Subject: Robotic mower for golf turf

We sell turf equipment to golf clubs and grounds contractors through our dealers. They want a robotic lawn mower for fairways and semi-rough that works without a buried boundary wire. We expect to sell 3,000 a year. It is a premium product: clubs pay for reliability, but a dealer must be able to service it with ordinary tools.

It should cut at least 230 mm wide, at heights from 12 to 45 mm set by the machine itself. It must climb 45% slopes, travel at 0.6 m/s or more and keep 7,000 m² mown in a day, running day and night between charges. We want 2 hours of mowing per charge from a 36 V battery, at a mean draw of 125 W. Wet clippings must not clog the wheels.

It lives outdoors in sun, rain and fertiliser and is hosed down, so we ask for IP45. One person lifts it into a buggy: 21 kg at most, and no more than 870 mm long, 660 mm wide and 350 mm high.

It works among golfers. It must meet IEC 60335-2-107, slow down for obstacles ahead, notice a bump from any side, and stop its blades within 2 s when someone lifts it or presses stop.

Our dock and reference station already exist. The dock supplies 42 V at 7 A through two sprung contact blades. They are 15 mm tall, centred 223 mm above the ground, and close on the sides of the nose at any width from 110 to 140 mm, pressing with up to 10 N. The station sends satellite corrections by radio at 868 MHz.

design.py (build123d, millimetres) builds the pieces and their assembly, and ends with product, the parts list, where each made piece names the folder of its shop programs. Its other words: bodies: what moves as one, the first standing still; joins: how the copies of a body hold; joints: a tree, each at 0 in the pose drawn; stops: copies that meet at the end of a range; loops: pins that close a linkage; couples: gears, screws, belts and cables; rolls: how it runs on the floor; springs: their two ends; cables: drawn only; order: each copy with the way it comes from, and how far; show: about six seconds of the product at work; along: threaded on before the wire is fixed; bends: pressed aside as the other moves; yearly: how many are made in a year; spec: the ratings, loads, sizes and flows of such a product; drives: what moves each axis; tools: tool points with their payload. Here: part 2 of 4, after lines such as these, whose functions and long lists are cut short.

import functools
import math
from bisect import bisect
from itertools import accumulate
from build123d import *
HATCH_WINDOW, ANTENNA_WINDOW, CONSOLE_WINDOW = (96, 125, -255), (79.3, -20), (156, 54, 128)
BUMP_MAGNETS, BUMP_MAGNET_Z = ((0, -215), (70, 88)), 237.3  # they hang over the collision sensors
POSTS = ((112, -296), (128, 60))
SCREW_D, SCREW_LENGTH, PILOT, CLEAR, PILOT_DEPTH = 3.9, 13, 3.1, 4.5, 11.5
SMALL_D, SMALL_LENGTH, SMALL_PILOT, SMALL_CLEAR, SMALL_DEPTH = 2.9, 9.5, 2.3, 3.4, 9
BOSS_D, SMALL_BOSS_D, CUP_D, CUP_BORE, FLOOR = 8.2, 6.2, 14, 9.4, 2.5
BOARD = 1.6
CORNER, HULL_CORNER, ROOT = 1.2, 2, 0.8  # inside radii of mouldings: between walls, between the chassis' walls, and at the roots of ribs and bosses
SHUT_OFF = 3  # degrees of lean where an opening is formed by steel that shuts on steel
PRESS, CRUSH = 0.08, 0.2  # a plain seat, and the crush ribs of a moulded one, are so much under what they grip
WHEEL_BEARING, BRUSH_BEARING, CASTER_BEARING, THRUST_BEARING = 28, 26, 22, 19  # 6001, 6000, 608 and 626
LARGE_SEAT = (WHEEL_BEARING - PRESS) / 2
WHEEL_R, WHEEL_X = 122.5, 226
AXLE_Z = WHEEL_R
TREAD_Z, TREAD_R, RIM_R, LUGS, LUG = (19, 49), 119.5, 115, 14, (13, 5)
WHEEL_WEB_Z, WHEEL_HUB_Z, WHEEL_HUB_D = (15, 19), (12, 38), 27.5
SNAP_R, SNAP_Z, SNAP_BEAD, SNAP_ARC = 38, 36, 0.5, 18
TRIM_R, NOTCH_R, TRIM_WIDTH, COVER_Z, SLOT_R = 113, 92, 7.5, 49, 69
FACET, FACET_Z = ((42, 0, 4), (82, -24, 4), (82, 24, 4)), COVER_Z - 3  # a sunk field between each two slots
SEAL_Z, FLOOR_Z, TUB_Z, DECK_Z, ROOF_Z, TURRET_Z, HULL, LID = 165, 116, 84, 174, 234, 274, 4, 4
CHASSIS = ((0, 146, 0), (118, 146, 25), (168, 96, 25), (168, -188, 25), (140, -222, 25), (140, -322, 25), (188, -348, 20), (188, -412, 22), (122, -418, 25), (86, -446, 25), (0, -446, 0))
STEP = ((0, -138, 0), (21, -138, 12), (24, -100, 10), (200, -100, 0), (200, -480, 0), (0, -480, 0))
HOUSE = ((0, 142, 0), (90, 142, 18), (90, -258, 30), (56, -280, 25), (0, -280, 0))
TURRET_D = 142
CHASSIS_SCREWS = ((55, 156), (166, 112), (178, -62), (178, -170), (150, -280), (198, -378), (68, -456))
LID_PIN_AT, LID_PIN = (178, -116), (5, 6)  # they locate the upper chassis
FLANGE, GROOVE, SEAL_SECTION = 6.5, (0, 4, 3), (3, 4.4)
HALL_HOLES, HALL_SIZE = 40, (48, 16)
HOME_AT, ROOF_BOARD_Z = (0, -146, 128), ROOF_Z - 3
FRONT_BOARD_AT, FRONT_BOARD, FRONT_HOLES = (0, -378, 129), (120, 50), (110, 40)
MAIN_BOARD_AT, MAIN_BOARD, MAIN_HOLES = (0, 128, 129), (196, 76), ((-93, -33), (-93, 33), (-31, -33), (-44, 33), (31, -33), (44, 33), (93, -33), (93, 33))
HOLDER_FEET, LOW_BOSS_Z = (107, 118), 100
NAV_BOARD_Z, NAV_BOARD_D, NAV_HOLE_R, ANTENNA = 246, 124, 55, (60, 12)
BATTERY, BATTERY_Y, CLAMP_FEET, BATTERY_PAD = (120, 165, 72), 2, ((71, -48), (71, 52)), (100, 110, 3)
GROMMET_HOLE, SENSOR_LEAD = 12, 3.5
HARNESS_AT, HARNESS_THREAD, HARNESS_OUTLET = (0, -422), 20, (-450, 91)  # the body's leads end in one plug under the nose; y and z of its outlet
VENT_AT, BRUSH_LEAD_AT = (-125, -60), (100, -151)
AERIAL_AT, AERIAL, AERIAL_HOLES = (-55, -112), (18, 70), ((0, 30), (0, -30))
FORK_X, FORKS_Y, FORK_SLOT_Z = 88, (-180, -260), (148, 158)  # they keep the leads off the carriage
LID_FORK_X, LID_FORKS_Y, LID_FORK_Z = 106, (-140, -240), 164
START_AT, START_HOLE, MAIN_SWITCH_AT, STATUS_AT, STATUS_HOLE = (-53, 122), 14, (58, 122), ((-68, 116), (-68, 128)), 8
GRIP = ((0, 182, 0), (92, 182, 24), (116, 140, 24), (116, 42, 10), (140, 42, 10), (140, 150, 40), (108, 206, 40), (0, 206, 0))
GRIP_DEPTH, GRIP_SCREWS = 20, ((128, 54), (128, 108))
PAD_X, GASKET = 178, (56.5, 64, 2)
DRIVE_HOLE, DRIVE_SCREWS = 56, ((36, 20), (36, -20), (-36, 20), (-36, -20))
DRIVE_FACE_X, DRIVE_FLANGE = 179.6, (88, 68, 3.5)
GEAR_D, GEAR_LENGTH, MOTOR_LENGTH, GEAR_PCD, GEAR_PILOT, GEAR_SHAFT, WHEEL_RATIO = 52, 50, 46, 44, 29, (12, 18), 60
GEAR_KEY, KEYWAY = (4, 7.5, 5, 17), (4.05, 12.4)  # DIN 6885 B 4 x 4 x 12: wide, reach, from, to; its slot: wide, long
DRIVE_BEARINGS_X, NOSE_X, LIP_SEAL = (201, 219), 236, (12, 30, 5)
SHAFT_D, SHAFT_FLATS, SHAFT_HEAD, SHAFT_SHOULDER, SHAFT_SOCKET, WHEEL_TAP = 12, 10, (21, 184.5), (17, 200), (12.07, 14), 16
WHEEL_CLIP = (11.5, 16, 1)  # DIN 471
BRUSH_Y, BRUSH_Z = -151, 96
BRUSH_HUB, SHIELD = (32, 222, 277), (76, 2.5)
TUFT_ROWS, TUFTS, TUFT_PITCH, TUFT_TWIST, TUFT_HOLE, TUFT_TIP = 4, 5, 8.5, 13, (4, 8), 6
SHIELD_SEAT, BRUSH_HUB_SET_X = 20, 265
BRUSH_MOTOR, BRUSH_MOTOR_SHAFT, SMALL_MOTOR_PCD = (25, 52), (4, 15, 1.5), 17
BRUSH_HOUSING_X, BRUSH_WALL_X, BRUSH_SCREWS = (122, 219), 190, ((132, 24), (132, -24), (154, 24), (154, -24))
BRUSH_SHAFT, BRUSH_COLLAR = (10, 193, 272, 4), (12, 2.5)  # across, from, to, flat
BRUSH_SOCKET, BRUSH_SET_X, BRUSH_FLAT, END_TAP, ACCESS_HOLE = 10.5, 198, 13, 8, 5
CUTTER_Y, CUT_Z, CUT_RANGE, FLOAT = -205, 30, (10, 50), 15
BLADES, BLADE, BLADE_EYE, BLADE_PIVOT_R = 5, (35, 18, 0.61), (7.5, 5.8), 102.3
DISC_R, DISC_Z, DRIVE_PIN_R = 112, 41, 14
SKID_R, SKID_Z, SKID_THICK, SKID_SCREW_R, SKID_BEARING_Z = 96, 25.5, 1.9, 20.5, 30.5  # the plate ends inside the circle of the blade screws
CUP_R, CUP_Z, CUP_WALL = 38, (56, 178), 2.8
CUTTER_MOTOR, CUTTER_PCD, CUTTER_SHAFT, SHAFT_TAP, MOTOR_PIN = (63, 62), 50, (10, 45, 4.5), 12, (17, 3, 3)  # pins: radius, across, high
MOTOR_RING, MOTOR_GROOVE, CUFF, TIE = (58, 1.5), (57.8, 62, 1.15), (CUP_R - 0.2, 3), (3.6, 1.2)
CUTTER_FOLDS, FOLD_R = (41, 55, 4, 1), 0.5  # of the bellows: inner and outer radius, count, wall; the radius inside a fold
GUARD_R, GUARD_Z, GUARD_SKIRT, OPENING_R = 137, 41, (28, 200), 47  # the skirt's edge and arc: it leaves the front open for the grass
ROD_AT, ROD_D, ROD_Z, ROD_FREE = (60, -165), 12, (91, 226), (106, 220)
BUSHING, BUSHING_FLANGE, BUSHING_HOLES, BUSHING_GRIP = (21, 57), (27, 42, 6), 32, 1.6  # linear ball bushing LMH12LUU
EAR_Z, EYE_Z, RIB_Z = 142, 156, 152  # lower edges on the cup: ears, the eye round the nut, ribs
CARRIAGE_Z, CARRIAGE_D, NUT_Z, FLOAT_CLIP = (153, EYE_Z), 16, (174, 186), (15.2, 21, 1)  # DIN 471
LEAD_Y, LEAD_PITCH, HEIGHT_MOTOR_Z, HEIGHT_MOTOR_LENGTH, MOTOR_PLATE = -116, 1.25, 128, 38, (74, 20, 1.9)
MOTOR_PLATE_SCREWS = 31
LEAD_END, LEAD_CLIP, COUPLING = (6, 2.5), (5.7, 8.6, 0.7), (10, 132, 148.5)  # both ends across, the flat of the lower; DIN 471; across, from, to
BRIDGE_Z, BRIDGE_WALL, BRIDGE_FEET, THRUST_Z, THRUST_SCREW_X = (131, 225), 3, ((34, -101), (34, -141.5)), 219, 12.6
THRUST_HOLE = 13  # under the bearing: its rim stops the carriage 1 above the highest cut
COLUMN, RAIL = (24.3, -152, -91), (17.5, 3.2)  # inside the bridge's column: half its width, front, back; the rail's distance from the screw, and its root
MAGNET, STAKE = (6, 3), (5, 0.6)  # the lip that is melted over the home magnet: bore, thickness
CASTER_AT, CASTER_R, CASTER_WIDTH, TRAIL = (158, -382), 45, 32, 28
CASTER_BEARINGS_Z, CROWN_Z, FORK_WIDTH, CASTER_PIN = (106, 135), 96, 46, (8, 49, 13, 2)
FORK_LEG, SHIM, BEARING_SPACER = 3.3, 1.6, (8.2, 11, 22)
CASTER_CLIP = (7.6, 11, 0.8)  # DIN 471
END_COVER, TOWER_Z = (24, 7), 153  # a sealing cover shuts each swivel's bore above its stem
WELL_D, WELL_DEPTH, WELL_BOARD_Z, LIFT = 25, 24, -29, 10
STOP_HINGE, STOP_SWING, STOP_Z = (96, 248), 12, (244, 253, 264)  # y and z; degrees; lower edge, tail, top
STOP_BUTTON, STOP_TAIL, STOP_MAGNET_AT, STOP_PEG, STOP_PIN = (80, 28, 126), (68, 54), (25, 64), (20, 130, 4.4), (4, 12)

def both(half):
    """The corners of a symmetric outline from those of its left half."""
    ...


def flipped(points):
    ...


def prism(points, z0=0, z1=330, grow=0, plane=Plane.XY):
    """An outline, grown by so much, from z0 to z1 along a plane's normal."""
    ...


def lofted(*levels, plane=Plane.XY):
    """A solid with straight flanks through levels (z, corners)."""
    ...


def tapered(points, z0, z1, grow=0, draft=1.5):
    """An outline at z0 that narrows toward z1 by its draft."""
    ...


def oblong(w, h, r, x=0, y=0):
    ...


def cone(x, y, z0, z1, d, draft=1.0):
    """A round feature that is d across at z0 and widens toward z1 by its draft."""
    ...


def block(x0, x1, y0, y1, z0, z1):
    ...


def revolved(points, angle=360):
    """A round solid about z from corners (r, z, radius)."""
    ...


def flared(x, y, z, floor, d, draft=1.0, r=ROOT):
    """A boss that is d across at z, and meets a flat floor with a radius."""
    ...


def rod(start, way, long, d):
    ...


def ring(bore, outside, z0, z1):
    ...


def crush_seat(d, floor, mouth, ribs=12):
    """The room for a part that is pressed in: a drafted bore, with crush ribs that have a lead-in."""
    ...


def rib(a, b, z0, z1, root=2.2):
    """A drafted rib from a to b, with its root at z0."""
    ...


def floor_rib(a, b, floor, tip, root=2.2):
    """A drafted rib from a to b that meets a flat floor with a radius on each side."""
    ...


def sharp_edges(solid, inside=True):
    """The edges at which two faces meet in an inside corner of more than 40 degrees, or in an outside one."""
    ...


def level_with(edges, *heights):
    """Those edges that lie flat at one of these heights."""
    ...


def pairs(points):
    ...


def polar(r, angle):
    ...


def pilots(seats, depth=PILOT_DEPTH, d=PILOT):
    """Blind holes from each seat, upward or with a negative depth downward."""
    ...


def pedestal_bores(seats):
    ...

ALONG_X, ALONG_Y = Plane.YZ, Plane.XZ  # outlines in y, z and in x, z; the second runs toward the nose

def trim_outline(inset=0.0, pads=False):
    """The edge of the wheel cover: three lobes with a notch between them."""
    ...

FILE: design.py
def make_tyre():
    z0, z1 = TREAD_Z
    middle, (long, wide) = (z0 + z1) / 2, LUG
    with BuildPart() as tyre:
        add(revolved(((RIM_R, z0), (TREAD_R - 0.3, z0, 1), (TREAD_R, middle), (TREAD_R - 0.3, z1, 2), (RIM_R - 3.1, z1), (RIM_R - 3.1, z1 - 2), (RIM_R - 0.4, z1 - 2))))
        for way, turn in ((1, 0), (-1, 180 / LUGS)):
            flank = lambda slim: ((TREAD_R - 1, slim - wide / 2 - 0.7), (WHEEL_R - slim, slim - wide / 2 + 0.5), (WHEEL_R - slim, wide / 2 - 0.5 - slim), (TREAD_R - 1, wide / 2 + 0.7 - slim))
            with PolarLocations(0, LUGS, turn):
                add(lofted((middle, flank(0)), (middle + way * long, flank(0.2))))
    return tyre.part


def dish(wall=0.0):
    return revolved(((0, 20), (0, COVER_Z - 4 - wall), (44, COVER_Z - 4 - wall, 20), (80, COVER_Z + 2 - wall, 20), (120, COVER_Z + 2 - wall), (120, 20)))


def cover_slots(wall=0.0):
    return [Rot(0, 0, 60 * k) * tapered(oblong(47, 17, 5, SLOT_R), COVER_Z + 4, COVER_Z - 7 - wall, wall, 18) for k in range(6)]


def cover_facets(wall=0.0):
    return [Rot(0, 0, 60 * k + 30) * tapered(FACET, COVER_Z + 4, FACET_Z - wall, wall, 18) for k in range(6)]


def cover_hub(wall=0.0):
    return tapered([(*polar(37, 60 * k), 20) for k in range(6)], COVER_Z - 8, COVER_Z + 8 - wall, -wall, 24)


def make_wheel_cover():
    snap, wall = SNAP_R + 0.1, 2.2
    skirt = revolved(((snap + SNAP_BEAD - 0.05, COVER_Z - 5), (snap + SNAP_BEAD + 0.1, SNAP_Z + 0.5), (snap, SNAP_Z - 0.2), (snap, SNAP_Z - 1.2), (snap + 1.2, SNAP_Z - 6), (snap + 2.2, SNAP_Z - 6), (snap + 2.5, COVER_Z - 5)))
    with BuildPart() as cover:
        add(dish() & prism(trim_outline(2), 25, 60))
        add(cover_hub())
        add(dish(wall).cut(*cover_slots(wall), *cover_facets(wall)), mode=Mode.SUBTRACT)
        add([cover_hub(wall), *cover_slots(), *cover_facets()], mode=Mode.SUBTRACT)
        add(skirt)
        fillet([edge for edge in sharp_edges(cover.part) if (edge @ 0.5).Z > SNAP_Z + 1], wall / 2)
    return cover.part


def make_cover_rim():
    with BuildPart() as rim:
        add(prism(trim_outline(), COVER_Z + 2, COVER_Z + 4.8))
        add(prism(trim_outline(TRIM_WIDTH, pads=True)), mode=Mode.SUBTRACT)
    return rim.part


def make_reflector():
    with BuildPart() as reflector:
        add(tapered(oblong(41, 11.8, 2.4, SLOT_R), COVER_Z - 3.5, COVER_Z - 7, draft=18))  # its ends leave room for the gate
        fillet(reflector.faces().sort_by(Axis.Z)[0].edges(), CORNER)
    return reflector.part


# ---------------------------------------------------------------- drive units
GEAR_SCREWS = [polar(GEAR_PCD / 2, angle) for angle in (0, 90, 180, 270)]


def make_drive_housing():
    (inner, outer), (w, h, thick), face, seal = DRIVE_BEARINGS_X, DRIVE_FLANGE, DRIVE_FACE_X, NOSE_X - LIP_SEAL[2] - 0.5
    with BuildPart() as housing:
        add(tapered(oblong(w, h, 14), face, face + thick, draft=2))
        add(revolved(((0, face + 1), (17.9, face + 1), (17.3, NOSE_X), (0, NOSE_X))))
        with PolarLocations(0, 4, 60):
            add(prism(((15, face + 1), (33, face + 1), (33, face + 5), (15, NOSE_X - 8)), -1, 1, plane=ALONG_Y) & rib((10, 0), (40, 0), face, NOSE_X, 2))
        add(revolved(((0, face), (GEAR_PILOT / 2 + 0.55, face), (GEAR_PILOT / 2 + 0.17, face + 0.4), (GEAR_PILOT / 2 + 0.13, face + 3), (LARGE_SEAT + 0.2, inner), (LARGE_SEAT, inner + 0.4), (LARGE_SEAT, inner + 8),
                      (12.9, inner + 8), (12.75, outer), (LARGE_SEAT, outer), (LARGE_SEAT, outer + 7.6), (LARGE_SEAT + 0.2, outer + 8), (14.3, seal), (14.96, seal), (15.02, NOSE_X - 0.5), (15.5, NOSE_X), (0, NOSE_X))), mode=Mode.SUBTRACT)
        add([cone(x, y, face - 1, face + thick + 1, CLEAR, 0) for x, y in (*DRIVE_SCREWS, *GEAR_SCREWS)], mode=Mode.SUBTRACT)
    return housing.part


def make_drive_gasket():
    with BuildPart() as gasket:
        with BuildSketch():
            Circle(GASKET[1] / 2)
            Circle(GASKET[0] / 2, mode=Mode.SUBTRACT)
        extrude(amount=GASKET[2])
    return gasket.part


SHAFT_END_X, SHAFT_CLIP_X = WHEEL_X + WHEEL_HUB_Z[1] - 0.15, DRIVE_BEARINGS_X[1] + 8.1  # the washer nips the hub, then lands on the shaft
SHAFT_PROFILE = ((0, SHAFT_HEAD[1]), (SHAFT_HEAD[0] / 2 - 0.5, SHAFT_HEAD[1]), (SHAFT_HEAD[0] / 2, SHAFT_HEAD[1] + 0.5), (SHAFT_HEAD[0] / 2, SHAFT_SHOULDER[1]), (SHAFT_SHOULDER[0] / 2, SHAFT_SHOULDER[1]),
                 (SHAFT_SHOULDER[0] / 2, DRIVE_BEARINGS_X[0]), (SHAFT_D / 2, DRIVE_BEARINGS_X[0]), (SHAFT_D / 2, SHAFT_END_X - 0.8), (SHAFT_D / 2 - 0.8, SHAFT_END_X), (0, SHAFT_END_X))


def drilled(z, depth, d, point=140):
    """A drilled blind hole on the z axis, with its point; a negative depth goes down."""
    return revolved(((0, z), (d / 2, z), (d / 2, z + depth), (0, z + depth + math.copysign(d / 2 / math.tan(math.radians(point / 2)), depth))))


def make_wheel_shaft():
    with BuildPart() as shaft:
        add(revolved(SHAFT_PROFILE))
        add(ring(WHEEL_CLIP[0], 14, SHAFT_CLIP_X, SHAFT_CLIP_X + 1.1), mode=Mode.SUBTRACT)
        add([drilled(SHAFT_HEAD[1], SHAFT_SOCKET[1], SHAFT_SOCKET[0]), cone(0, 0, SHAFT_END_X, SHAFT_END_X - WHEEL_TAP, 6, 0), drilled(SHAFT_END_X, -WHEEL_TAP - 4, 5)], mode=Mode.SUBTRACT)
        add([block(-9, 9, side * 7 - (7 - SHAFT_FLATS / 2), side * 7 + (7 - SHAFT_FLATS / 2), WHEEL_X + WHEEL_HUB_Z[0], 270) for side in (1, -1)], mode=Mode.SUBTRACT)
        add(block(-KEYWAY[0] / 2, KEYWAY[0] / 2, 0, SHAFT_HEAD[0], SHAFT_HEAD[1], SHAFT_HEAD[1] + KEYWAY[1]), mode=Mode.SUBTRACT)
    return shaft.part


# ---------------------------------------------------------------- brushes
def tuft_places(rings=range(TUFTS)):
    first = BRUSH_HUB[2] - 5
    return [Rot(0, 0, 360 / TUFT_ROWS * row + TUFT_TWIST * (k + 2.5)) * Location(Plane((BRUSH_HUB[0] / 2, 0, first - TUFT_PITCH * k), z_dir=(1, 0, 0))) for row in range(TUFT_ROWS) for k in rings]


TREAD_TUFTS, RIB_TUFTS = tuft_places(range(TUFTS - 1)), tuft_places([TUFTS - 1])
BRUSH_BORE, BRUSH_RECESS = BRUSH_SHAFT[0] + 0.1, 12

def make_brush_hub():
    """It is solid, so that each tuft is stapled in a blind hole."""
    (d, z0, z1), shaft_end, shoulder = BRUSH_HUB, BRUSH_SHAFT[2], BRUSH_HUB[1] + SHIELD[1]
    with BuildPart() as hub:
        add(revolved(((BRUSH_BORE / 2, z0), (SHIELD_SEAT / 2 - 0.5, z0), (SHIELD_SEAT / 2, z0 + 0.5), (SHIELD_SEAT / 2, shoulder), (d / 2, shoulder), (d / 2, z1 - 1), (d / 2 - 1, z1), (BRUSH_RECESS / 2, z1),
                      (BRUSH_RECESS / 2, shaft_end + FLOOR), (CLEAR / 2, shaft_end + FLOOR), (CLEAR / 2, shaft_end), (BRUSH_BORE / 2, shaft_end))))
        add([place * drilled(2, -TUFT_HOLE[1] - 2, TUFT_HOLE[0], 118) for place in tuft_places()], mode=Mode.SUBTRACT)
        add(rod((0, 0, BRUSH_HUB_SET_X), (0, 1, 0), d, 4), mode=Mode.SUBTRACT)
    return hub.part


def make_brush_shield():
    with BuildPart() as shield:
        with BuildSketch(Plane.XY.offset(BRUSH_HUB[1])):
            Circle(SHIELD[0] / 2)
            Circle(SHIELD_SEAT / 2, mode=Mode.SUBTRACT)
        extrude(amount=SHIELD[1])
        fillet(shield.edges().filter_by(GeomType.CIRCLE).group_by(Axis.Z)[-1].sort_by(SortBy.RADIUS)[-1], 1)
    return shield.part


def make_brush_shaft():
    d, z0, z1, flat = BRUSH_SHAFT
    with BuildPart() as shaft:
        add(revolved(((0, z0), (d / 2 - 0.5, z0), (d / 2, z0 + 0.5), (d / 2, z1 - 0.5), (d / 2 - 0.5, z1), (0, z1))))
        add(cone(0, 0, BRUSH_HOUSING_X[1], BRUSH_HOUSING_X[1] + BRUSH_COLLAR[1], BRUSH_COLLAR[0], 0))
        add([drilled(z0, BRUSH_SOCKET, BRUSH_MOTOR_SHAFT[0]), cone(0, 0, z1, z1 - END_TAP, 4, 0), drilled(z1, -END_TAP - 3, 3.3)], mode=Mode.SUBTRACT)
        add([block(-6, 6, flat, 8, z1 - BRUSH_FLAT, z1), rod((0, 0, BRUSH_SET_X), (0, 1, 0), 8, 3)], mode=Mode.SUBTRACT)
    return shaft.part


def brush_wing(x):
    """The thickness of the housing's wings, which have draft."""
    return 3.25 - (x - BRUSH_HOUSING_X[0]) * math.tan(math.radians(0.6))


def make_brush_housing():
    """A plate under the chassis, with a trough for the motor and a nose for the bearing."""
    (z0, z1), wall, r, top = BRUSH_HOUSING_X, BRUSH_WALL_X, BRUSH_MOTOR[0] / 2 + 0.2, FLOOR_Z - BRUSH_Z
    trough = lambda w, roof: ((w, roof), (-w, roof), (-w, -w, w), (w, -w, w))
    with BuildPart() as housing:
        add([lofted((z0, trough(r + 3.9, top)), (wall, trough(r + 3.1, top))), cone(0, 0, z1, wall - 1, 30.5, 0.8), rib((0, r + 1.5), (0, top - 1), wall - 1, z1 - 5, 2.4)])
        add(prism(((-33, z0), (33, z0), (31.5, z1 - 3, 12), (-31.5, z1 - 3, 12)), -top, 4 - top, plane=ALONG_Y) & prism(((top, z0), (top - brush_wing(z0), z0), (top - brush_wing(z1), z1), (top, z1)), -40, 40, plane=ALONG_X))
        add([lofted((z0, trough(r + 0.9, top - 2.4)), (wall - FLOOR, trough(r, top - 3.3))), cone(0, 0, z0, z1, 7.2, 0)], mode=Mode.SUBTRACT)
        fillet(sharp_edges(housing.part).filter_by(lambda edge: (edge @ 0.5).Y > r + 3.5), CORNER)
        add([revolved(((0, wall), (11.7, wall, 0.4), (11.95, z1 - 8), (0, z1 - 8))), crush_seat(BRUSH_BEARING, z1 - 8, z1)], mode=Mode.SUBTRACT)
        add([cone(side * SMALL_MOTOR_PCD / 2, 0, wall - 4, wall, SMALL_CLEAR, 0) for side in (1, -1)], mode=Mode.SUBTRACT)
        add([rod((y, top - 5, x), (0, 1, 0), 6, CLEAR) for x, y in BRUSH_SCREWS], mode=Mode.SUBTRACT)
        add(rod((0, 0, BRUSH_SET_X), (0, -1, 0), 20, ACCESS_HOLE), mode=Mode.SUBTRACT)  # it drains the nose, and lets a key reach the set screw
    return housing.part


# ---------------------------------------------------------------- casters, about the swivel's axis
FORK_SIDE = ((-15, CROWN_Z + 3.5, 2), (17, CROWN_Z + 3.5, 8), (TRAIL + 13, CASTER_R - 12, 11), (TRAIL - 11, CASTER_R - 12, 11), (-15, CROWN_Z - 6, 6))


def make_caster_fork():
    half, leg, top = FORK_WIDTH / 2, FORK_LEG, CASTER_BEARINGS_Z[0]
    with BuildPart() as fork:
        add(prism(FORK_SIDE, -half, half, plane=ALONG_X))
        add(prism(((leg - half - 0.2, 30), (leg - half + 0.5, CROWN_Z, 4), (half - leg - 0.5, CROWN_Z, 4), (half - leg + 0.2, 30)), -60, 30, plane=ALONG_Y), mode=Mode.SUBTRACT)
        add(revolved(((0, CROWN_Z + 1), (7.8, CROWN_Z + 1), (7.4, top - 1.5), (6.1, top - 1.5), (6, top), (0, top))))
        with PolarLocations(0, 4, 45):
            add(prism(((5, CROWN_Z + 2), (16, CROWN_Z + 2), (15.8, CROWN_Z + 4), (5, top - 2)), -1.1, 1.1, plane=ALONG_Y) & rib((4, 0), (17, 0), CROWN_Z + 1, top, 2.1))
        add([cone(0, 0, CROWN_Z - 1, top + 1, CASTER_PIN[0] - PRESS, 0), rod((-half, TRAIL, CASTER_R), (1, 0, 0), FORK_WIDTH, CASTER_PIN[0] - PRESS)], mode=Mode.SUBTRACT)
    return fork.part


CASTER_HUB = BEARING_SPACER[2] / 2 + 7  # from the wheel's middle to the outside of its bearings


def make_caster_wheel():
    half, hub = CASTER_WIDTH / 2, CASTER_HUB
    upper = ((9.4, 0), (9.65, hub), (13.5, hub), (13.9, 1.6, 1.5), (CASTER_R - 4.2, 1.6, 1.5), (CASTER_R - 3.9, half), (CASTER_R - 1.2, half, 1.5), (CASTER_R - 0.2, half / 2, 40), (CASTER_R, 0))
    with BuildPart() as wheel:
        add(revolved((*upper, *[(p[0], -p[1], *p[2:]) for p in upper[-2:0:-1]])))
        add([crush_seat(CASTER_BEARING, side * (hub - 7), side * hub) for side in (1, -1)], mode=Mode.SUBTRACT)
    return wheel.part


PIN_GROOVE_Z = FORK_WIDTH + 0.25


def make_caster_pin():
    d, long, head, high = CASTER_PIN
    with BuildPart() as pin:
        add(revolved(((0, -high), (head / 2, -high, 0.5), (head / 2, 0), (d / 2, 0), (d / 2, long - 0.6), (d / 2 - 0.6, long), (0, long))))
        add(ring(CASTER_CLIP[0], d + 1, PIN_GROOVE_Z, PIN_GROOVE_Z + CASTER_CLIP[2] + 0.1), mode=Mode.SUBTRACT)
    return pin.part


# ---------------------------------------------------------------- cutter, about its axis, z from the ground
CUTTER_SCREWS, GUARD_SCREWS = ([polar(CUTTER_PCD / 2, angle) for angle in range(first, 360, 90)] for first in (45, 0))
SKID_SCREWS = [polar(SKID_SCREW_R, angle) for angle in (90, 210, 330)]
BLADE_PIVOTS = [polar(BLADE_PIVOT_R, 360 / BLADES * k) for k in range(BLADES)]
BLADE_SEAT_Z, BLADE_BEVEL = CUT_Z + 1, 15
HUB_SET_Z, HUB_BORE = 51.5, 5.3
HUB_PROFILE = ((0, SKID_BEARING_Z + 0.4), (5.5, SKID_BEARING_Z + 0.4), (6, SKID_BEARING_Z + 0.9), (6, DISC_Z + 3), (19, DISC_Z + 3), (19, DISC_Z + 7), (11, DISC_Z + 7), (11, 54.5), (10.5, 55), (0, 55))
LEAD = LEAD_Y - CUTTER_Y
EAR = (ROD_AT[0], ROD_AT[1] - CUTTER_Y)
BUSHING_SEATS = pairs([(EAR[0], EAR[1] + end * BUSHING_HOLES / 2, CUP_Z[1]) for end in (1, -1)])
FLOAT_CLIP_Z = CUP_Z[1] + FLOAT


def make_blade():
    """It lies along x from its pivot; both long sides are ground to an edge."""
    (long, wide, thick), (behind, eye) = BLADE, BLADE_EYE
    run = thick / math.tan(math.radians(BLADE_BEVEL))
    with BuildPart() as blade:
        with BuildSketch(Plane.YZ.offset(-behind)):
            Polygon((-wide / 2, 0), (wide / 2, 0), (wide / 2 - run, thick), (run - wide / 2, thick), align=None)
        extrude(amount=long)
        Hole(eye / 2)
    return blade.part


def make_cutting_disc():
    rim = BLADE_SEAT_Z + 0.6
    with BuildPart() as disc:
        add(revolved(((6.1, SKID_BEARING_Z + 8), (8.4, SKID_BEARING_Z + 8), (8.5, DISC_Z), (33, DISC_Z, 8), (88, rim, 20), (DISC_R, rim), (DISC_R, rim + 3, 1.5), (89, rim + 3, 20), (34, DISC_Z + 3, 10), (6.5, DISC_Z + 3), (6.1, DISC_Z + 2.6))))
        add([cone(x, y, BLADE_SEAT_Z + 7.5, BLADE_SEAT_Z, 10, 2) for x, y in BLADE_PIVOTS])
        add([cone(x, y, BLADE_SEAT_Z, BLADE_SEAT_Z + 8, 5, 0) for x, y in BLADE_PIVOTS], mode=Mode.SUBTRACT)
        add([cone(side * DRIVE_PIN_R, 0, DISC_Z - 1, DISC_Z + 4, 4.4, 0) for side in (1, -1)], mode=Mode.SUBTRACT)
    return disc.part


def make_cutter_hub():
    """The disc screw passes through it into the motor's shaft, and draws it up against the shaft's end; the set screw only drives."""
    (d, end, _), top = CUTTER_SHAFT, HUB_PROFILE[-1][1]
    with BuildPart() as hub:
        add(revolved(HUB_PROFILE))
        add([cone(0, 0, top, end + 0.5, d, 0), cone(0, 0, top, end, d - 0.2, 0), cone(0, 0, SKID_BEARING_Z, top, HUB_BORE, 0), rod((0, 0, HUB_SET_Z), (0, 1, 0), 12, 4)], mode=Mode.SUBTRACT)
        add([cone(side * DRIVE_PIN_R, 0, DISC_Z, DISC_Z + 8, 4, 0) for side in (1, -1)], mode=Mode.SUBTRACT)
    return hub.part


def make_skid_hub():
    z0, z1 = SKID_Z + SKID_THICK, SKID_BEARING_Z + 8
    with BuildPart() as hub:
        add(revolved(((12.4, z0), (26, z0), (26, z0 + 2.5), (16.8, z0 + 2.5), (16.5, z1 + 1.6), (12.2, z1 + 1.6))))
        add([cone(x, y, z0 + 10, z0 + 1, SMALL_BOSS_D + 2, 1.5) for x, y in SKID_SCREWS])
        add([crush_seat(WHEEL_BEARING, z1, z1 - 7), revolved(((0, z0), (14.6, z0), (14.4, z1 - 7), (0, z1 - 7)))], mode=Mode.SUBTRACT)
        add(pilots([(x, y, z0) for x, y in SKID_SCREWS], 8.5, 2.6), mode=Mode.SUBTRACT)
    return hub.part


SKID_HOLES = [(0, 0, 28.4), *[(x, y, SMALL_CLEAR) for x, y in SKID_SCREWS]]


def make_skid_plate():
    with BuildPart() as plate:
        with BuildSketch():
            Circle(SKID_R)
            for x, y, d in SKID_HOLES:
                with Locations((x, y)):
                    Circle(d / 2, mode=Mode.SUBTRACT)
        extrude(amount=SKID_THICK)
    return plate.part


SKID_CAP_Z = SKID_Z - 2.6


def make_skid_cap():
    with BuildPart() as cap:
        add(revolved(((2.5, SKID_CAP_Z), (25.5, SKID_CAP_Z, 3), (27.5, SKID_Z - 1.2), (27.5, SKID_Z), (13.9, SKID_Z), (13.8, SKID_BEARING_Z - 0.25), (12.1, SKID_BEARING_Z - 0.25), (12, SKID_Z), (2.5, SKID_Z))))
        with Locations([(x, y, SKID_CAP_Z) for x, y in SKID_SCREWS]):
            add(revolved(((0, 0), (2.9, 0), (2.9, 0.2), (SMALL_CLEAR / 2, 1.4), (SMALL_CLEAR / 2, 3), (0, 3))), mode=Mode.SUBTRACT)
    return cap.part


GUARD_TOP = ((21, CUP_Z[0]), (43, CUP_Z[0], 4), (62, 46, 12), (95, GUARD_Z + FLOOR, 20), (GUARD_R, GUARD_Z + FLOOR, 1.5), (GUARD_R, GUARD_Z))


def make_blade_guard():
    low, arc = GUARD_SKIRT
    skirt = revolved(((GUARD_R - 2.6, GUARD_Z), (GUARD_R - 0.1, GUARD_Z), (GUARD_R - 0.4, low), (GUARD_R - 2.3, low)))
    ends = [polar(2 * GUARD_R, 90 + way * arc / 2) for way in (-1, 1)]
    with BuildPart() as guard:
        add(revolved((*GUARD_TOP, (95, GUARD_Z, 20), (61.3, 43.5, 14), (42.4, CUP_Z[0] - FLOOR, 2), (21, CUP_Z[0] - FLOOR))))
        add(skirt & lofted(*[(z, ((0, y), (ends[0][0], ends[0][1] + y), (ends[0][0], 300), (ends[1][0], 300), (ends[1][0], ends[1][1] + y))) for z, y in ((GUARD_Z + 1, 0), (low - 1, 12))]))
        fillet(sharp_edges(guard.part).filter_by(GeomType.CIRCLE).sort_by(SortBy.RADIUS)[0], CORNER)
        add([cone(x, y, 50, 60, d, 0) for points, d in ((GUARD_SCREWS, CLEAR), (CUTTER_SCREWS, 8)) for x, y in points], mode=Mode.SUBTRACT)  # the heads of the motor's screws locate it
    return guard.part


CUP_PLATE = ((0, LEAD + 16, 0), (16, LEAD + 16, 15), (16, 49, 6), (46, 49, 3), (51, 62, 5), (69, 62, 5), (75, 40, 20), (69, 18, 6), (37, 0, 0), (0, 0, 0))


def cutter_cup_blank():
    (z0, z1), (r, pin, high) = CUP_Z, MOTOR_PIN
    with BuildPart() as cup:
        add([cone(0, 0, z0, z1, 2 * CUP_R, 0.6), prism(both(CUP_PLATE), z1 - FLOOR, z1), cone(0, LEAD, EYE_Z, z1, 28.2)])
        add([cone(x, y, EAR_Z, z1, BUSHING[0] + 5, 0.6) for x, y in pairs([EAR])] + [cone(x, y, z - 15, z, BOSS_D) for x, y, z in BUSHING_SEATS])
        for side in (1, -1):
            add([rib((side * a, b), (side * u, v), z1, RIB_Z, 2.6) for a, b, u, v in ((19, 32, 50, 45), (36, 9, 52, 32))])
            add(rib((side * 11, 35), (side * 11, LEAD - 6), z1, EYE_Z + 4, 2.6))
        fillet(sharp_edges(cup.part).filter_by(lambda edge: edge.length > 14 and abs((edge % 0.5).Z) > 0.9), CORNER)
        fillet(level_with(sharp_edges(cup.part), z1 - FLOOR), ROOT)
        add([cone(x, y, EAR_Z, z1, BUSHING[0] - 1.2, 0.5) for x, y in pairs([EAR])] + pilots(BUSHING_SEATS, -12.5), mode=Mode.SUBTRACT)
        add([cone(0, LEAD, z1 - FLOOR, EYE_Z, 22.6), cone(0, LEAD, EYE_Z, z1, CARRIAGE_D + 1, 0)], mode=Mode.SUBTRACT)  # the eye holds the balance spring
        add(cone(0, 0, z0 + 3, z1, 2 * (CUP_R - CUP_WALL), 0.6), mode=Mode.SUBTRACT)
        fillet(level_with(sharp_edges(cup.part), z0 + 3), CUP_WALL / 2)
        add([cone(side * r, 0, z0 + 3, z0 + 3 + high, pin, -3) for side in (1, -1)])  # they clock the motor
        add(ring(*MOTOR_GROOVE[:2], z0 + 3 - MOTOR_GROOVE[2], z0 + 3), mode=Mode.SUBTRACT)
        add([cone(0, 0, z0, z0 + 4, 22.1, 0), *[cone(x, y, z0, z0 + 4, CLEAR, 0) for x, y in CUTTER_SCREWS + GUARD_SCREWS]], mode=Mode.SUBTRACT)
    return cup.part


EAR_BORE = BUSHING[0] + 0.03


def make_cutter_cup():
    with BuildPart() as cup:
        add(cutter_cup_blank())
        add([cone(x, y, EAR_Z, CUP_Z[1], EAR_BORE, 0) for x, y in pairs([EAR])], mode=Mode.SUBTRACT)
    return cup.part


def folds(inner, outer, z0, z1, count, wall):
    """The outside and the inside of a bellows' folds, as corners from z0 to z1. The wall is as thin round each fold as on its flanks."""
    line = [((inner, outer)[k % 2], z0 + (z1 - z0) * k / (2 * count)) for k in range(2 * count + 1)]
    across = wall * math.hypot(1, (outer - inner) * 2 * count / (z1 - z0))
    return [(r + across, z, FOLD_R + wall * (r == outer)) for r, z in line[1:-1]], [(r, z, FOLD_R + wall * (r == inner)) for r, z in line[-2:0:-1]]


def make_cutter_bellows():
    """EPDM of 50 Shore A, soft enough for the weight of the head to stretch it to the lowest cut."""
    z0, low, top, (grip, cuff) = CUP_Z[0], FLOOR_Z + 0.25, FLOOR_Z + HULL - 0.25, CUFF  # its lips pinch the floor
    inner, outer, count, wall = CUTTER_FOLDS
    outside, inside = folds(inner, outer, z0 + 8, FLOOR_Z - 3, count, wall)
    with BuildPart() as bellows:
        add(revolved(((grip, z0), (grip + cuff, z0), (grip + cuff, z0 + 5), (inner + 2.3, z0 + 7.7), *outside, (inner + 2.5, FLOOR_Z - 2.8), (OPENING_R + 3, FLOOR_Z - 2), (OPENING_R + 3, low), (OPENING_R + 0.4, low), (OPENING_R + 0.4, top),
                      (OPENING_R + 5, top), (OPENING_R + 5, top + 2.5), (OPENING_R - 3, top + 2.5), (inner, FLOOR_Z - 3), *inside, (inner, z0 + 8), (grip, z0 + 7))))
    return bellows.part


# The head runs on ball bushings, and its eye rests on the carriage round the lead screw: the nut is loaded on its own axis.
HOME_MAGNET = (0, HOME_AT[1] - LEAD_Y)
CARRIAGE = ((0, HOME_MAGNET[1] - 6, 0), (5.5, HOME_MAGNET[1] - 6, 5), (5.5, -16, 3), (16, -13, 10), (16, 13, 8), (7, RAIL[0] + 5, 2), (0, RAIL[0] + 5, 0))


def make_carriage():
    """About the lead screw."""
    (z0, z1), (n0, n1), r, top = CARRIAGE_Z, NUT_Z, CARRIAGE_D / 2, FLOAT_CLIP_Z + 2.5
    with BuildPart() as carriage:
        add([prism(both(CARRIAGE), z0, z1), cone(*HOME_MAGNET, z1 + 2, z0 + 1, 10, 2)])
        add(revolved(((0, z0 + 1), (r + 0.4, z0 + 1), (r, FLOAT_CLIP_Z), (r, top - 0.6), (r - 0.6, top), (0, top))))
        add(ring(FLOAT_CLIP[0], 2 * r + 2, FLOAT_CLIP_Z, FLOAT_CLIP_Z + FLOAT_CLIP[2] + 0.1), mode=Mode.SUBTRACT)
        add([cone(0, 0, n0, z0 - 1, COUPLING[0] + 1, 0.6), cone(0, 0, n0 - 1, n1 + 1, 8, 0), cone(0, 0, n1, top, 10, 0.6)], mode=Mode.SUBTRACT)
        add(block(-RAIL[1] / 2, RAIL[1] / 2, RAIL[0] - 0.5, RAIL[0] + 6, z0, z1), mode=Mode.SUBTRACT)
        add([cone(*HOME_MAGNET, z0, z0 + 1, STAKE[0], 0), cone(*HOME_MAGNET, z0 + STAKE[1], z0 + STAKE[1] + MAGNET[1], MAGNET[0] + 0.2, 0)], mode=Mode.SUBTRACT)
    return carriage.part


def make_guide_rod():
    (z0, z1), r = ROD_Z, ROD_D / 2
    return turned(((0, z0), (r - 0.6, z0), (r, z0 + 0.6), (r, z1 - 0.6), (r - 0.6, z1), (0, z1)))


def make_ball_bushing():
    """The underside of its flange is z = 0."""
    (d, long), (wide, over, thick) = BUSHING, BUSHING_FLANGE
    with BuildPart() as bushing:
        with BuildSketch():
            Circle(over / 2)
            Rectangle(wide, over, mode=Mode.INTERSECT)
        extrude(amount=thick)
        add(revolved(((0, 0), (d / 2, 0), (d / 2, thick - long + 0.5), (d / 2 - 0.5, thick - long), (0, thick - long))))
        with Locations((0, BUSHING_HOLES / 2, thick), (0, -BUSHING_HOLES / 2, thick)):
            CounterBoreHole(CLEAR / 2, 4, thick - BUSHING_GRIP)
        Hole(ROD_D / 2 + 0.02)
    return bushing.part


LEAD_Z, LEAD_THREAD_Z, LEAD_CLIP_Z = (HEIGHT_MOTOR_Z + 13, THRUST_Z + 8.5), (COUPLING[2] + 0.5, NUT_Z[1] + 24), THRUST_Z + 6.05
LEAD_PROFILE = ((0, LEAD_Z[0]), (LEAD_END[0] / 2 - 0.4, LEAD_Z[0]), (LEAD_END[0] / 2, LEAD_Z[0] + 0.4), (LEAD_END[0] / 2, LEAD_THREAD_Z[0]), (4, LEAD_THREAD_Z[0] + 1), (4, THRUST_Z),
                (LEAD_END[0] / 2, THRUST_Z), (LEAD_END[0] / 2, LEAD_Z[1] - 0.4), (LEAD_END[0] / 2 - 0.4, LEAD_Z[1]), (0, LEAD_Z[1]))


def make_lead_screw():
    """It hangs in a ball bearing, which takes its thrust both ways."""
    with BuildPart() as screw:
        add(revolved(LEAD_PROFILE))
        add([ring(LEAD_CLIP[0], 8, LEAD_CLIP_Z, LEAD_CLIP_Z + 0.8), flat(LEAD_Z[0], COUPLING[2], LEAD_END[1])], mode=Mode.SUBTRACT)
    return screw.part


def flatted_socket(across, at, floor, mouth):
    """A drafted socket for a shaft with one flat."""
    return cone(0, 0, floor, mouth, across + 0.06, 0.6) - prism(((at + 0.03, floor), (at + 0.12, mouth), (9, mouth), (9, floor)), -9, 9, plane=ALONG_X)


def make_coupling():
    """It slides on two flats, so that the motor gets torque alone."""
    (d, z0, z1), (shaft, _, at), step = COUPLING, BRUSH_MOTOR_SHAFT, LEAD_Z[0] - 0.5
    with BuildPart() as coupling:
        add(revolved(((0, z0), (d / 2 - 0.1, z0), (d / 2, step), (d / 2 - 0.1, z1), (0, z1))))
        add([flatted_socket(shaft, at, step, z0), flatted_socket(*LEAD_END, step, z1)], mode=Mode.SUBTRACT)
    return coupling.part


MOTOR_PLATE_HOLES = [(0, 0, 7.2), *pairs([(SMALL_MOTOR_PCD / 2, 0, SMALL_CLEAR), (MOTOR_PLATE_SCREWS, 0, SMALL_CLEAR)])]


def make_motor_plate():
    with BuildPart() as plate:
        with BuildSketch():
            RectangleRounded(*MOTOR_PLATE[:2], 5)
            for x, y, d in MOTOR_PLATE_HOLES:
                with Locations((x, y)):
                    Circle(d / 2, mode=Mode.SUBTRACT)
        extrude(amount=MOTOR_PLATE[2])
    return plate.part


BRIDGE_SEATS = pairs([(x, y, BRIDGE_Z[0]) for x, y in BRIDGE_FEET])
THRUST_SEATS = pairs([(THRUST_SCREW_X, LEAD_Y, BRIDGE_Z[1])])


def column(wall=0.0):
    """The room in the bridge's column, or with a wall its outside."""
    (z0, z1), (half, front, back) = BRIDGE_Z, COLUMN
    return tapered(oblong(2 * (half + wall), back + wall - front + 8, 2.5 + wall, 0, (front - 8 + back + wall) / 2), z0, z1 - BRIDGE_WALL + wall, draft=0.6)


def ahead_of_column(top, lap=0.0):
    """The edges of the column's open side lean forward, from its feet to its arms."""
    low, front = BRIDGE_Z[0] - 1, COLUMN[1] - 0.6 + lap
    edge = lambda z: (front + (BRIDGE_Z[1] - z) * math.tan(math.radians(SHUT_OFF)), z)
    return prism((edge(low), edge(top), (front - 60, top), (front - 60, low)), -100, 100, plane=ALONG_X)


def make_bridge():
    """A column that is screwed to the floor, open toward the cup; its top holds the ends of both rods and the lead screw's bearing."""
    (z0, z1), (half, front, back), (x, y), wall = BRIDGE_Z, COLUMN, ROD_AT, BRIDGE_WALL
    arms = ((0, front + 12, 0), (half, front + 12, 0), (half, front - 0.5, 0), (x + 11, y + 11, 10), (x + 11, y - 11, 10), (0, y - 11, 0))
    with BuildPart() as bridge:
        add(column(wall))
        add([column(), ahead_of_column(z1 + 1)], mode=Mode.SUBTRACT)
        add([prism(both(arms), z1 - wall, z1), rib((0, LEAD_Y + RAIL[0]), (0, back + 1), z1 - 1, z0, RAIL[1] + 0.5) & tapered(oblong(20, 20, 0, 0, LEAD_Y + RAIL[0] + 9.6), z1, z0, draft=0.6)])
        add([prism(oblong(16, 11, 1, u - math.copysign(1, u), v), z, z + wall) for u, v, z in BRIDGE_SEATS])
        fillet(sharp_edges(bridge.part).filter_by(lambda edge: edge.length > wall + 0.1 or (edge @ 0.5).Y > back - 5), CORNER)
        add([Pos(u, y) * revolved(((0, ROD_FREE[1]), (8.8, ROD_FREE[1]), (8.9, z1 - 1), (8.7, ROD_Z[1] + 2.3, 1), (0, ROD_Z[1] + 2.3))) for u in (x, -x)])
        add([flared(0, LEAD_Y, THRUST_Z - FLOOR, z1 - wall, THRUST_BEARING + 5.4), *[flared(u, v, z - 10, z - wall, SMALL_BOSS_D) for u, v, z in THRUST_SEATS]])
        add([Pos(0, LEAD_Y) * crush_seat(THRUST_BEARING, THRUST_Z, z1, 10), cone(0, LEAD_Y, THRUST_Z - FLOOR - 2, THRUST_Z, THRUST_HOLE, 0), *pilots(THRUST_SEATS, -SMALL_DEPTH, SMALL_PILOT)], mode=Mode.SUBTRACT)
        add([Pos(u, y) * crush_seat(ROD_D, ROD_Z[1], ROD_FREE[1], 8) for u in (x, -x)] + [cone(u, v, z, z + wall, CLEAR + 0.5, 0) for u, v, z in BRIDGE_SEATS], mode=Mode.SUBTRACT)
    return bridge.part


# ---------------------------------------------------------------- chassis
def corners(size, x=0, y=0):
    return [(x + a * size[0] / 2, y + b * size[1] / 2) for a in (1, -1) for b in (1, -1)]


def standing(seats_, floor, d=BOSS_D):
    """Bosses that rise from a floor to their seats."""
    return [flared(x, y, z, floor, d) for x, y, z in seats_]


TUB_SEATS = [(x, y, LOW_BOSS_Z) for x, y in pairs((*CLAMP_FEET, HOLDER_FEET))]
PLATE_SEATS = pairs([(MOTOR_PLATE_SCREWS, LEAD_Y, HEIGHT_MOTOR_Z)])
FRONT_SEATS = [(x, y, FRONT_BOARD_AT[2]) for x, y in corners(FRONT_HOLES, *FRONT_BOARD_AT[:2])]
HOME_SEATS = [(HOME_AT[0] + end * HALL_HOLES / 2, *HOME_AT[1:]) for end in (1, -1)]
BRUSH_SEATS = pairs([(x, BRUSH_Y + y, FLOOR_Z) for x, y in BRUSH_SCREWS])
GRIP_SEATS = [(x, y, TUB_Z) for x, y in pairs(GRIP_SCREWS)]
LUG_SEATS = [(x, y, SEAL_Z) for x, y in pairs(CHASSIS_SCREWS)]
NAV_SEATS = [(x, y + ANTENNA_WINDOW[1], NAV_BOARD_Z + BOARD) for x, y in (polar(NAV_HOLE_R, angle) for angle in (45, 135, 225, 315))]
AXLE = [Pos(0, 0, AXLE_Z) * Rot(0, 0, turn) * Location(ALONG_X) for turn in (0, 180)]
WELLS = [Location((x, y, DECK_Z), (0, 0, math.copysign(90, x))) for x, y in pairs(POSTS)]
STOP_MAGNETS = pairs([STOP_MAGNET_AT])
ROOF_SENSORS = [Location((x, y, ROOF_BOARD_Z), (0, 0, turn)) for (x, y), turn in zip((*STOP_MAGNETS, *BUMP_MAGNETS), (180, 180, 0, 90))]
AERIAL_SEATS = [(AERIAL_AT[0] + x, AERIAL_AT[1] + y, ROOF_Z - LID) for x, y in AERIAL_HOLES]


def hull(wall=0.0):
    """The lower chassis as a solid, or with a wall the room in it."""
    with BuildPart() as part:
        add(tapered(both(CHASSIS), SEAL_Z, TUB_Z + wall, -wall))
        add(tapered(both(STEP), TUB_Z - 1, FLOOR_Z + wall, wall, 3), mode=Mode.SUBTRACT)
        fillet(sharp_edges(part.part), HULL_CORNER + wall)
        fillet(sharp_edges(part.part, inside=False).filter_by(lambda edge: (edge @ 0.5).Z < SEAL_Z - 1), HULL_CORNER + HULL - wall)
    return part.part


def rim(z0, z1):
    with BuildPart() as flange:
        add(tapered(both(CHASSIS), z0, z1, FLANGE))
        add([cone(x, y, z0, z1, 11.5, -1.5) for x, y in pairs((*CHASSIS_SCREWS, LID_PIN_AT))])
    return flange.part

def make_lower_chassis():
    tub, floor, (w, long, _) = TUB_Z + HULL, FLOOR_Z + HULL, BATTERY
    inside = standing(TUB_SEATS, tub) + standing(FRONT_SEATS + HOME_SEATS + PLATE_SEATS, floor, SMALL_BOSS_D) + standing([(x, y, z + 14) for x, y, z in BRUSH_SEATS], floor)
    inside += standing([(x, y, z + 14) for x, y, z in GRIP_SEATS], tub)
    inside += [cone(x, y, z, tub + 2, BOSS_D, 0.5) for x, y, z in BRIDGE_SEATS[::2]]  # the bridge's rear bosses run down into the wall of the step
    inside += standing(BRIDGE_SEATS[1::2], floor) + standing([(x, y, TOWER_Z) for x, y in pairs([CASTER_AT])], floor, END_COVER[0] + 5)
    for side in (1, -1):
        inside += [floor_rib((side * (w / 2 + 1.7), BATTERY_Y - 30), (side * (w / 2 + 1.7), BATTERY_Y + 30), tub, tub + 10), floor_rib((-40, BATTERY_Y + side * (long / 2 + 1.7)), (40, BATTERY_Y + side * (long / 2 + 1.7)), tub, tub + 10)]
        inside += [floor_rib((side * 84, y), (side * 175, y), tub, tub + 18, 2.4) for y in (-72, -36, 36, 72)]
        inside += [floor_rib((side * 78, y), (side * 175, y), floor, floor + 9, 2.4) for y in (-200, -250)] + [floor_rib((side * 70, -270), (side * 70, -460), floor, floor + 9, 2.4)]
        inside += [floor_rib((side * 70, CASTER_AT[1] + y), (side * 200, CASTER_AT[1] + y), floor, floor + 16, 2.4) for y in (-8, 8)]
    inside += [floor_rib((-150, y), (150, y), floor, floor + 9, 2.4) for y in (-272, -335)]
    for x, y in pairs([(FORK_X, y) for y in FORKS_Y]):
        inside += [floor_rib((x - 6, y), (x + 6, y), floor, FORK_SLOT_Z[1], 2.8) - rib((x, y - 3), (x, y + 3), FORK_SLOT_Z[1] + 1, FORK_SLOT_Z[0], 4.5)]
    groove = prism(both(CHASSIS), SEAL_Z - GROOVE[2], SEAL_Z, GROOVE[1]) - prism(both(CHASSIS), grow=GROOVE[0])
    with BuildPart() as chassis:
        add([hull(), rim(SEAL_Z, SEAL_Z - 5)])
        fillet(level_with(sharp_edges(chassis.part), SEAL_Z - 5), HULL_CORNER)
        add([cone(x, y, z - 13, z - 4, BOSS_D) for x, y, z in LUG_SEATS])
        add([flared(x, y, CASTER_BEARINGS_Z[0], FLOOR_Z, 27.5, r=CORNER) for x, y in pairs([CASTER_AT])])
        with Locations(pairs([LID_PIN_AT])):
            add(revolved(((0, SEAL_Z - 1), (LID_PIN[0] / 2, SEAL_Z - 1), (LID_PIN[0] / 2 - 0.06, SEAL_Z + FLOOR), (1.2, SEAL_Z + LID_PIN[1]), (0, SEAL_Z + LID_PIN[1]))))
        with Locations(pairs([ROD_AT])):  # a blind seat for each rod, under a well that its bushing dips into
            add(revolved(((0, ROD_Z[0] - 3), (9, ROD_Z[0] - 3, 1.5), (9.3, ROD_FREE[0] - 3), (14.4, ROD_FREE[0] - 3, 1.5), (14.7, floor - 1), (0, floor - 1))))
        for axle in AXLE:  # a collar and four bosses for each drive unit
            add([axle * cone(0, 0, PAD_X, 163, GASKET[1]), *[axle * cone(x, y, DRIVE_FACE_X, 163, BOSS_D) for x, y in DRIVE_SCREWS]])
        fillet(sharp_edges(chassis.part).filter_by(lambda edge: TUB_Z + 10 < (edge @ 0.5).Z < SEAL_Z - 6 and abs((edge @ 0.5).Y) < 50 or abs((edge @ 0.5).Z - FLOOR_Z) < 0.01), CORNER)
        add(hull(HULL).cut(*inside), mode=Mode.SUBTRACT)
        add(groove.fillet((GROOVE[1] - SEAL_SECTION[0]) / 2, level_with(groove.edges(), SEAL_Z - GROOVE[2])), mode=Mode.SUBTRACT)
        for axle in AXLE:
            add([axle * cone(0, 0, 160, PAD_X, DRIVE_HOLE - 0.6), *[axle * hole for hole in pilots([(x, y, DRIVE_FACE_X) for x, y in DRIVE_SCREWS], -PILOT_DEPTH)]], mode=Mode.SUBTRACT)
        low, high = CASTER_BEARINGS_Z
        with Locations(pairs([CASTER_AT])):
            add([crush_seat(CASTER_BEARING, low + 7, low), revolved(((0, low + 7), (9.8, low + 7), (10, high), (0, high))), crush_seat(CASTER_BEARING, high, high + 7)], mode=Mode.SUBTRACT)
            r, cover = END_COVER[0] / 2, TOWER_Z - END_COVER[1]
            add(revolved(((0, high + 7), (r - 0.6, high + 7), (r - 0.55, cover), (r - 0.04, cover), (r + 0.03, TOWER_Z - 0.6), (r + 0.5, TOWER_Z), (0, TOWER_Z))), mode=Mode.SUBTRACT)
        add([cone(0, CUTTER_Y, FLOOR_Z, floor, 2 * OPENING_R), cone(*HARNESS_AT, FLOOR_Z, floor, HARNESS_THREAD + 0.3), *[cone(x, y, FLOOR_Z, floor, GROMMET_HOLE, 0) for x, y in pairs([BRUSH_LEAD_AT])]], mode=Mode.SUBTRACT)
        with Locations(pairs([ROD_AT])):
            well = revolved(((0, ROD_FREE[0]), (BUSHING[0] / 2 + 1, ROD_FREE[0], ROOT), (BUSHING[0] / 2 + 1.5, floor), (0, floor)))
            add([crush_seat(ROD_D, ROD_Z[0], ROD_FREE[0], 8), well], mode=Mode.SUBTRACT)
        add(pilots(TUB_SEATS + LUG_SEATS + BRIDGE_SEATS, -PILOT_DEPTH) + pilots(BRUSH_SEATS + GRIP_SEATS) + pilots(FRONT_SEATS + HOME_SEATS + PLATE_SEATS, -SMALL_DEPTH, SMALL_PILOT), mode=Mode.SUBTRACT)
    return chassis.part


def make_chassis_seal():
    wide, high = SEAL_SECTION
    with BuildPart() as seal:
        add(prism(both(CHASSIS), 0, high, (GROOVE[1] + wide) / 2))
        add(prism(both(CHASSIS), 0, high, (GROOVE[1] - wide) / 2), mode=Mode.SUBTRACT)
    return seal.part


def lid(wall=0.0):
    """The upper chassis as a solid, or with a wall the room in it."""
    with BuildPart() as part:
        add(tapered(both(CHASSIS), SEAL_Z, DECK_Z - wall, -0.5 - wall, 2))
        add(tapered(both(HOUSE), SEAL_Z + 1, ROOF_Z - wall, -wall, 2))
        add(cone(0, ANTENNA_WINDOW[1], ROOF_Z - 5, TURRET_Z - wall, TURRET_D - 2 * wall, -3))
        fillet(level_with(sharp_edges(part.part, inside=False), ROOF_Z - wall, TURRET_Z - wall), HULL_CORNER + LID - wall)
        fillet(level_with(sharp_edges(part.part, inside=False), DECK_Z - wall), HULL_CORNER if wall else CORNER)
        if not wall:
            add(rim(SEAL_Z, SEAL_Z + FLOOR))
            fillet(level_with(sharp_edges(part.part), SEAL_Z + FLOOR, DECK_Z, ROOF_Z), HULL_CORNER)
    return part.part


def well_ends():
    return [(end * HALL_HOLES / 2, 0) for end in (1, -1)]


STOP_LUG_X = STOP_TAIL[0] / 2 + 2.5


def spring_seat(root, tip):
    """A hollow peg in an end of the stop button's spring."""
    return revolved(((2.7, root), (4.7, root), (4.5, tip), (2.9, tip)))


def make_upper_chassis():
    wall = LID
    cup = revolved(((0, -WELL_DEPTH - 2), (WELL_D / 2 + 2.2, -WELL_DEPTH - 2), (WELL_D / 2 + 2.6, -6), (WELL_D / 2 + 4.5, -3.5), (WELL_D / 2 + 4.5, -1), (0, -1)))
    cup = cup.fuse(*[flared(x, y, WELL_BOARD_Z, -wall, BOSS_D) for x, y in well_ends()], rib((-HALL_HOLES / 2, 0), (HALL_HOLES / 2, 0), -1.5, -WELL_DEPTH, 2.4))
    (hinge_y, hinge_z), ends = STOP_HINGE, [tuple((sensor * Pos(end)).position) for sensor in ROOF_SENSORS for end in well_ends()]
    lug = ((hinge_y - 10, ROOF_Z - 1), (hinge_y + 10, ROOF_Z - 1), (hinge_y + 5, hinge_z + 5, 4.5), (hinge_y - 5, hinge_z + 5, 4.5))
    with BuildPart() as chassis:
        add(lid())
        add([prism(lug, x - 3, x + 3, plane=ALONG_X) & rib((x, hinge_y - 12), (x, hinge_y + 12), ROOF_Z - 1, hinge_z + 6, 4.2) for x in (STOP_LUG_X, -STOP_LUG_X)])
        add([flared(x, y, z + SMALL_DEPTH + 2, ROOF_Z, SMALL_BOSS_D) for x, y, z in ends + AERIAL_SEATS] + [Pos(0, STOP_BUTTON[2]) * spring_seat(ROOF_Z - 1, ROOF_Z + 5)])
        add([floor_rib((side * 80, y), (side * 132, y), DECK_Z, DECK_Z + 10) for side in (1, -1) for y in (-235, -160, -100, -20, 100)])
        add(lid(wall).cut(*[flared(x, y, z, TURRET_Z - wall, SMALL_BOSS_D) for x, y, z in NAV_SEATS]), mode=Mode.SUBTRACT)
        add([sensor * prism(oblong(HALL_SIZE[0] + 4, HALL_SIZE[1] + 2, 3), -2, 0.5) for sensor in ROOF_SENSORS], mode=Mode.SUBTRACT)  # the roof is thinner over a sensor
        add([cone(x, y, z, z + 1, SMALL_BOSS_D) for x, y, z in ends])
        for x, y in pairs([(LID_FORK_X, y) for y in LID_FORKS_Y]):  # they hold the leads of the front posts
            add(floor_rib((x - 6, y), (x + 6, y), DECK_Z - wall, LID_FORK_Z - 5, 2.4) - rib((x, y - 3), (x, y + 3), LID_FORK_Z - 6, LID_FORK_Z + 2, SENSOR_LEAD + 0.2))
        for well in WELLS:
            add(well * cup)
            add(well * revolved(((0, -WELL_DEPTH), (WELL_D / 2 - 0.25, -WELL_DEPTH, 0.7), (WELL_D / 2, -1.5), (WELL_D / 2 + 2.6, -1.5), (WELL_D / 2 + 2.6, 0), (0, 0))), mode=Mode.SUBTRACT)
            add([well * hole for hole in pilots([(x, y, 0) for x, y in well_ends()], -17.5) + pilots([(x, y, WELL_BOARD_Z) for x, y in well_ends()], SMALL_DEPTH, SMALL_PILOT)], mode=Mode.SUBTRACT)
        add([cone(x, y, z, z + 4, CLEAR, 0) for x, y, z in LUG_SEATS] + pilots(NAV_SEATS, 21, SMALL_PILOT) + pilots(ends + AERIAL_SEATS, SMALL_DEPTH, SMALL_PILOT), mode=Mode.SUBTRACT)
        add(rod((-50, *STOP_HINGE), (1, 0, 0), 100, STOP_PIN[0] - PRESS), mode=Mode.SUBTRACT)
        for (x, y), slot in zip(pairs([LID_PIN_AT]), (0, 1.2)):  # one pin locates it, the other stands in a slot
            with BuildSketch(Plane((x, y, SEAL_Z))):
                SlotCenterToCenter(slot, LID_PIN[0] + 0.15) if slot else Circle(LID_PIN[0] / 2 + 0.075)
            extrude(amount=FLOOR, mode=Mode.SUBTRACT)
        add(cone(*VENT_AT, DECK_Z - wall, DECK_Z, GROMMET_HOLE, 0), mode=Mode.SUBTRACT)
        add([cone(*START_AT, ROOF_Z - wall, ROOF_Z, START_HOLE, 0), prism(oblong(19.1, 12.8, 0, *MAIN_SWITCH_AT), ROOF_Z - wall, ROOF_Z), *[cone(x, y, ROOF_Z - wall, ROOF_Z, STATUS_HOLE, 0) for x, y in STATUS_AT]], mode=Mode.SUBTRACT)
    return chassis.part


def make_carrying_grip():
    low, floor = TUB_Z - GRIP_DEPTH, TUB_Z - GRIP_DEPTH + 3.5
    with BuildPart() as grip:
        add(tapered(both(GRIP), TUB_Z, low, draft=2))
        fillet(grip.faces().sort_by(Axis.Z)[0].edges(), 4)
        add(tapered(both(GRIP), TUB_Z, floor, -3, 2), mode=Mode.SUBTRACT)
        fillet(level_with(sharp_edges(grip.part), floor), CORNER)
        add([rib((x, GRIP[0][1] + 2), (x, GRIP[-1][1] - 2), floor - 0.5, TUB_Z - 2) for x in range(-75, 76, 30)])
        fillet([edge for edge in sharp_edges(grip.part) if (edge @ 0.5).Z < TUB_Z - 3], ROOT)
        add([flared(x, y, z, floor, CUP_D) for x, y, z in GRIP_SEATS])
        add(pedestal_bores(GRIP_SEATS), mode=Mode.SUBTRACT)
    return grip.part


CLAMP_TOP = TUB_Z + HULL + BATTERY[2] + 2  # the pad is squeezed from 3 to 2


def make_battery_clamp():
    half, (x, _), wall = BATTERY[0] / 2 + 0.8, CLAMP_FEET[0], FLOOR
    hat = ((half, CLAMP_TOP, 1), (half + 1.2, LOW_BOSS_Z, 2), (x + 6, LOW_BOSS_Z, 0), (x + 6, LOW_BOSS_Z + wall, 0), (half + 1.2 + wall, LOW_BOSS_Z + wall, 1), (half + wall, CLAMP_TOP + wall, 3))
    with BuildPart() as clamp:
        add(prism([*hat, *flipped(hat[:0:-1])[:1], *flipped(hat[-2::-1])], -BATTERY_Y - 65, -BATTERY_Y + 65, plane=ALONG_Y))
        add(tapered(oblong(170, 126, 0, 0, BATTERY_Y), LOW_BOSS_Z, CLAMP_TOP + 10, draft=3), mode=Mode.INTERSECT)
        for way in (1, -1):  # a lattice of ribs across the top
            add([rib((-50, BATTERY_Y + y - way * 25), (50, BATTERY_Y + y + way * 25), CLAMP_TOP + 1, CLAMP_TOP + 7, 1.8) for y in (-32, 0, 32)])
        add([cone(x, y, LOW_BOSS_Z, LOW_BOSS_Z + wall, CLEAR, 0) for x, y in pairs(CLAMP_FEET)], mode=Mode.SUBTRACT)
    return clamp.part


def make_battery_pad():
    with BuildPart() as pad:
        with BuildSketch():
            RectangleRounded(*BATTERY_PAD[:2], 5)
        extrude(amount=BATTERY_PAD[2])
    return pad.part


HOLDER_GAP = 5


def make_board_holder():
    """In the frame of the main board, whose back is z = 0."""
    (w, h), x = MAIN_BOARD, HOLDER_FEET[0]
    foot, reach = LOW_BOSS_Z - MAIN_BOARD_AT[2], MAIN_BOARD_AT[1] - HOLDER_FEET[1]
    shape = ((0, -h / 2, 0), (w / 2 + 1, -h / 2, 3), (w / 2 + 1, foot, 0), (x + 8, foot, 0), (x + 8, 0, 6), (w / 2 + 1, h / 2, 4), (0, h / 2, 0))
    with BuildPart() as holder:
        add(prism(both(shape), -HOLDER_GAP - FLOOR, -HOLDER_GAP))
        add([prism(oblong(46, 44, 8, window), -10, 0) for window in (-62, 0, 62)], mode=Mode.SUBTRACT)
        add([cone(u, v, 0, -HOLDER_GAP - 1, SMALL_BOSS_D) for u, v in MAIN_HOLES] + [cone(u, v, -11, -HOLDER_GAP - 1, SMALL_BOSS_D) for u, v in MAIN_HOLES])
        for side in (1, -1):
            add(lofted(*[(z, oblong(wide, thick, 0, side * (x + 0.5), foot + thick / 2)) for z, wide, thick in ((-HOLDER_GAP, 15, FLOOR + 0.16), (reach + 6, 14, FLOOR - 0.07))]))
            add(lofted(*[(z, oblong(wide, high, 0, side * (x + 6.2), foot + 1 + high / 2)) for z, wide, high in ((-HOLDER_GAP - 1, 2.1, 26), (reach + 4, 1.6, 1))]))
            add(rod((side * x, foot - 1, reach), (0, 1, 0), 5, CLEAR), mode=Mode.SUBTRACT)
        add(pilots([(u, v, 0) for u, v in MAIN_HOLES], -SMALL_DEPTH, SMALL_PILOT), mode=Mode.SUBTRACT)
    return holder.part
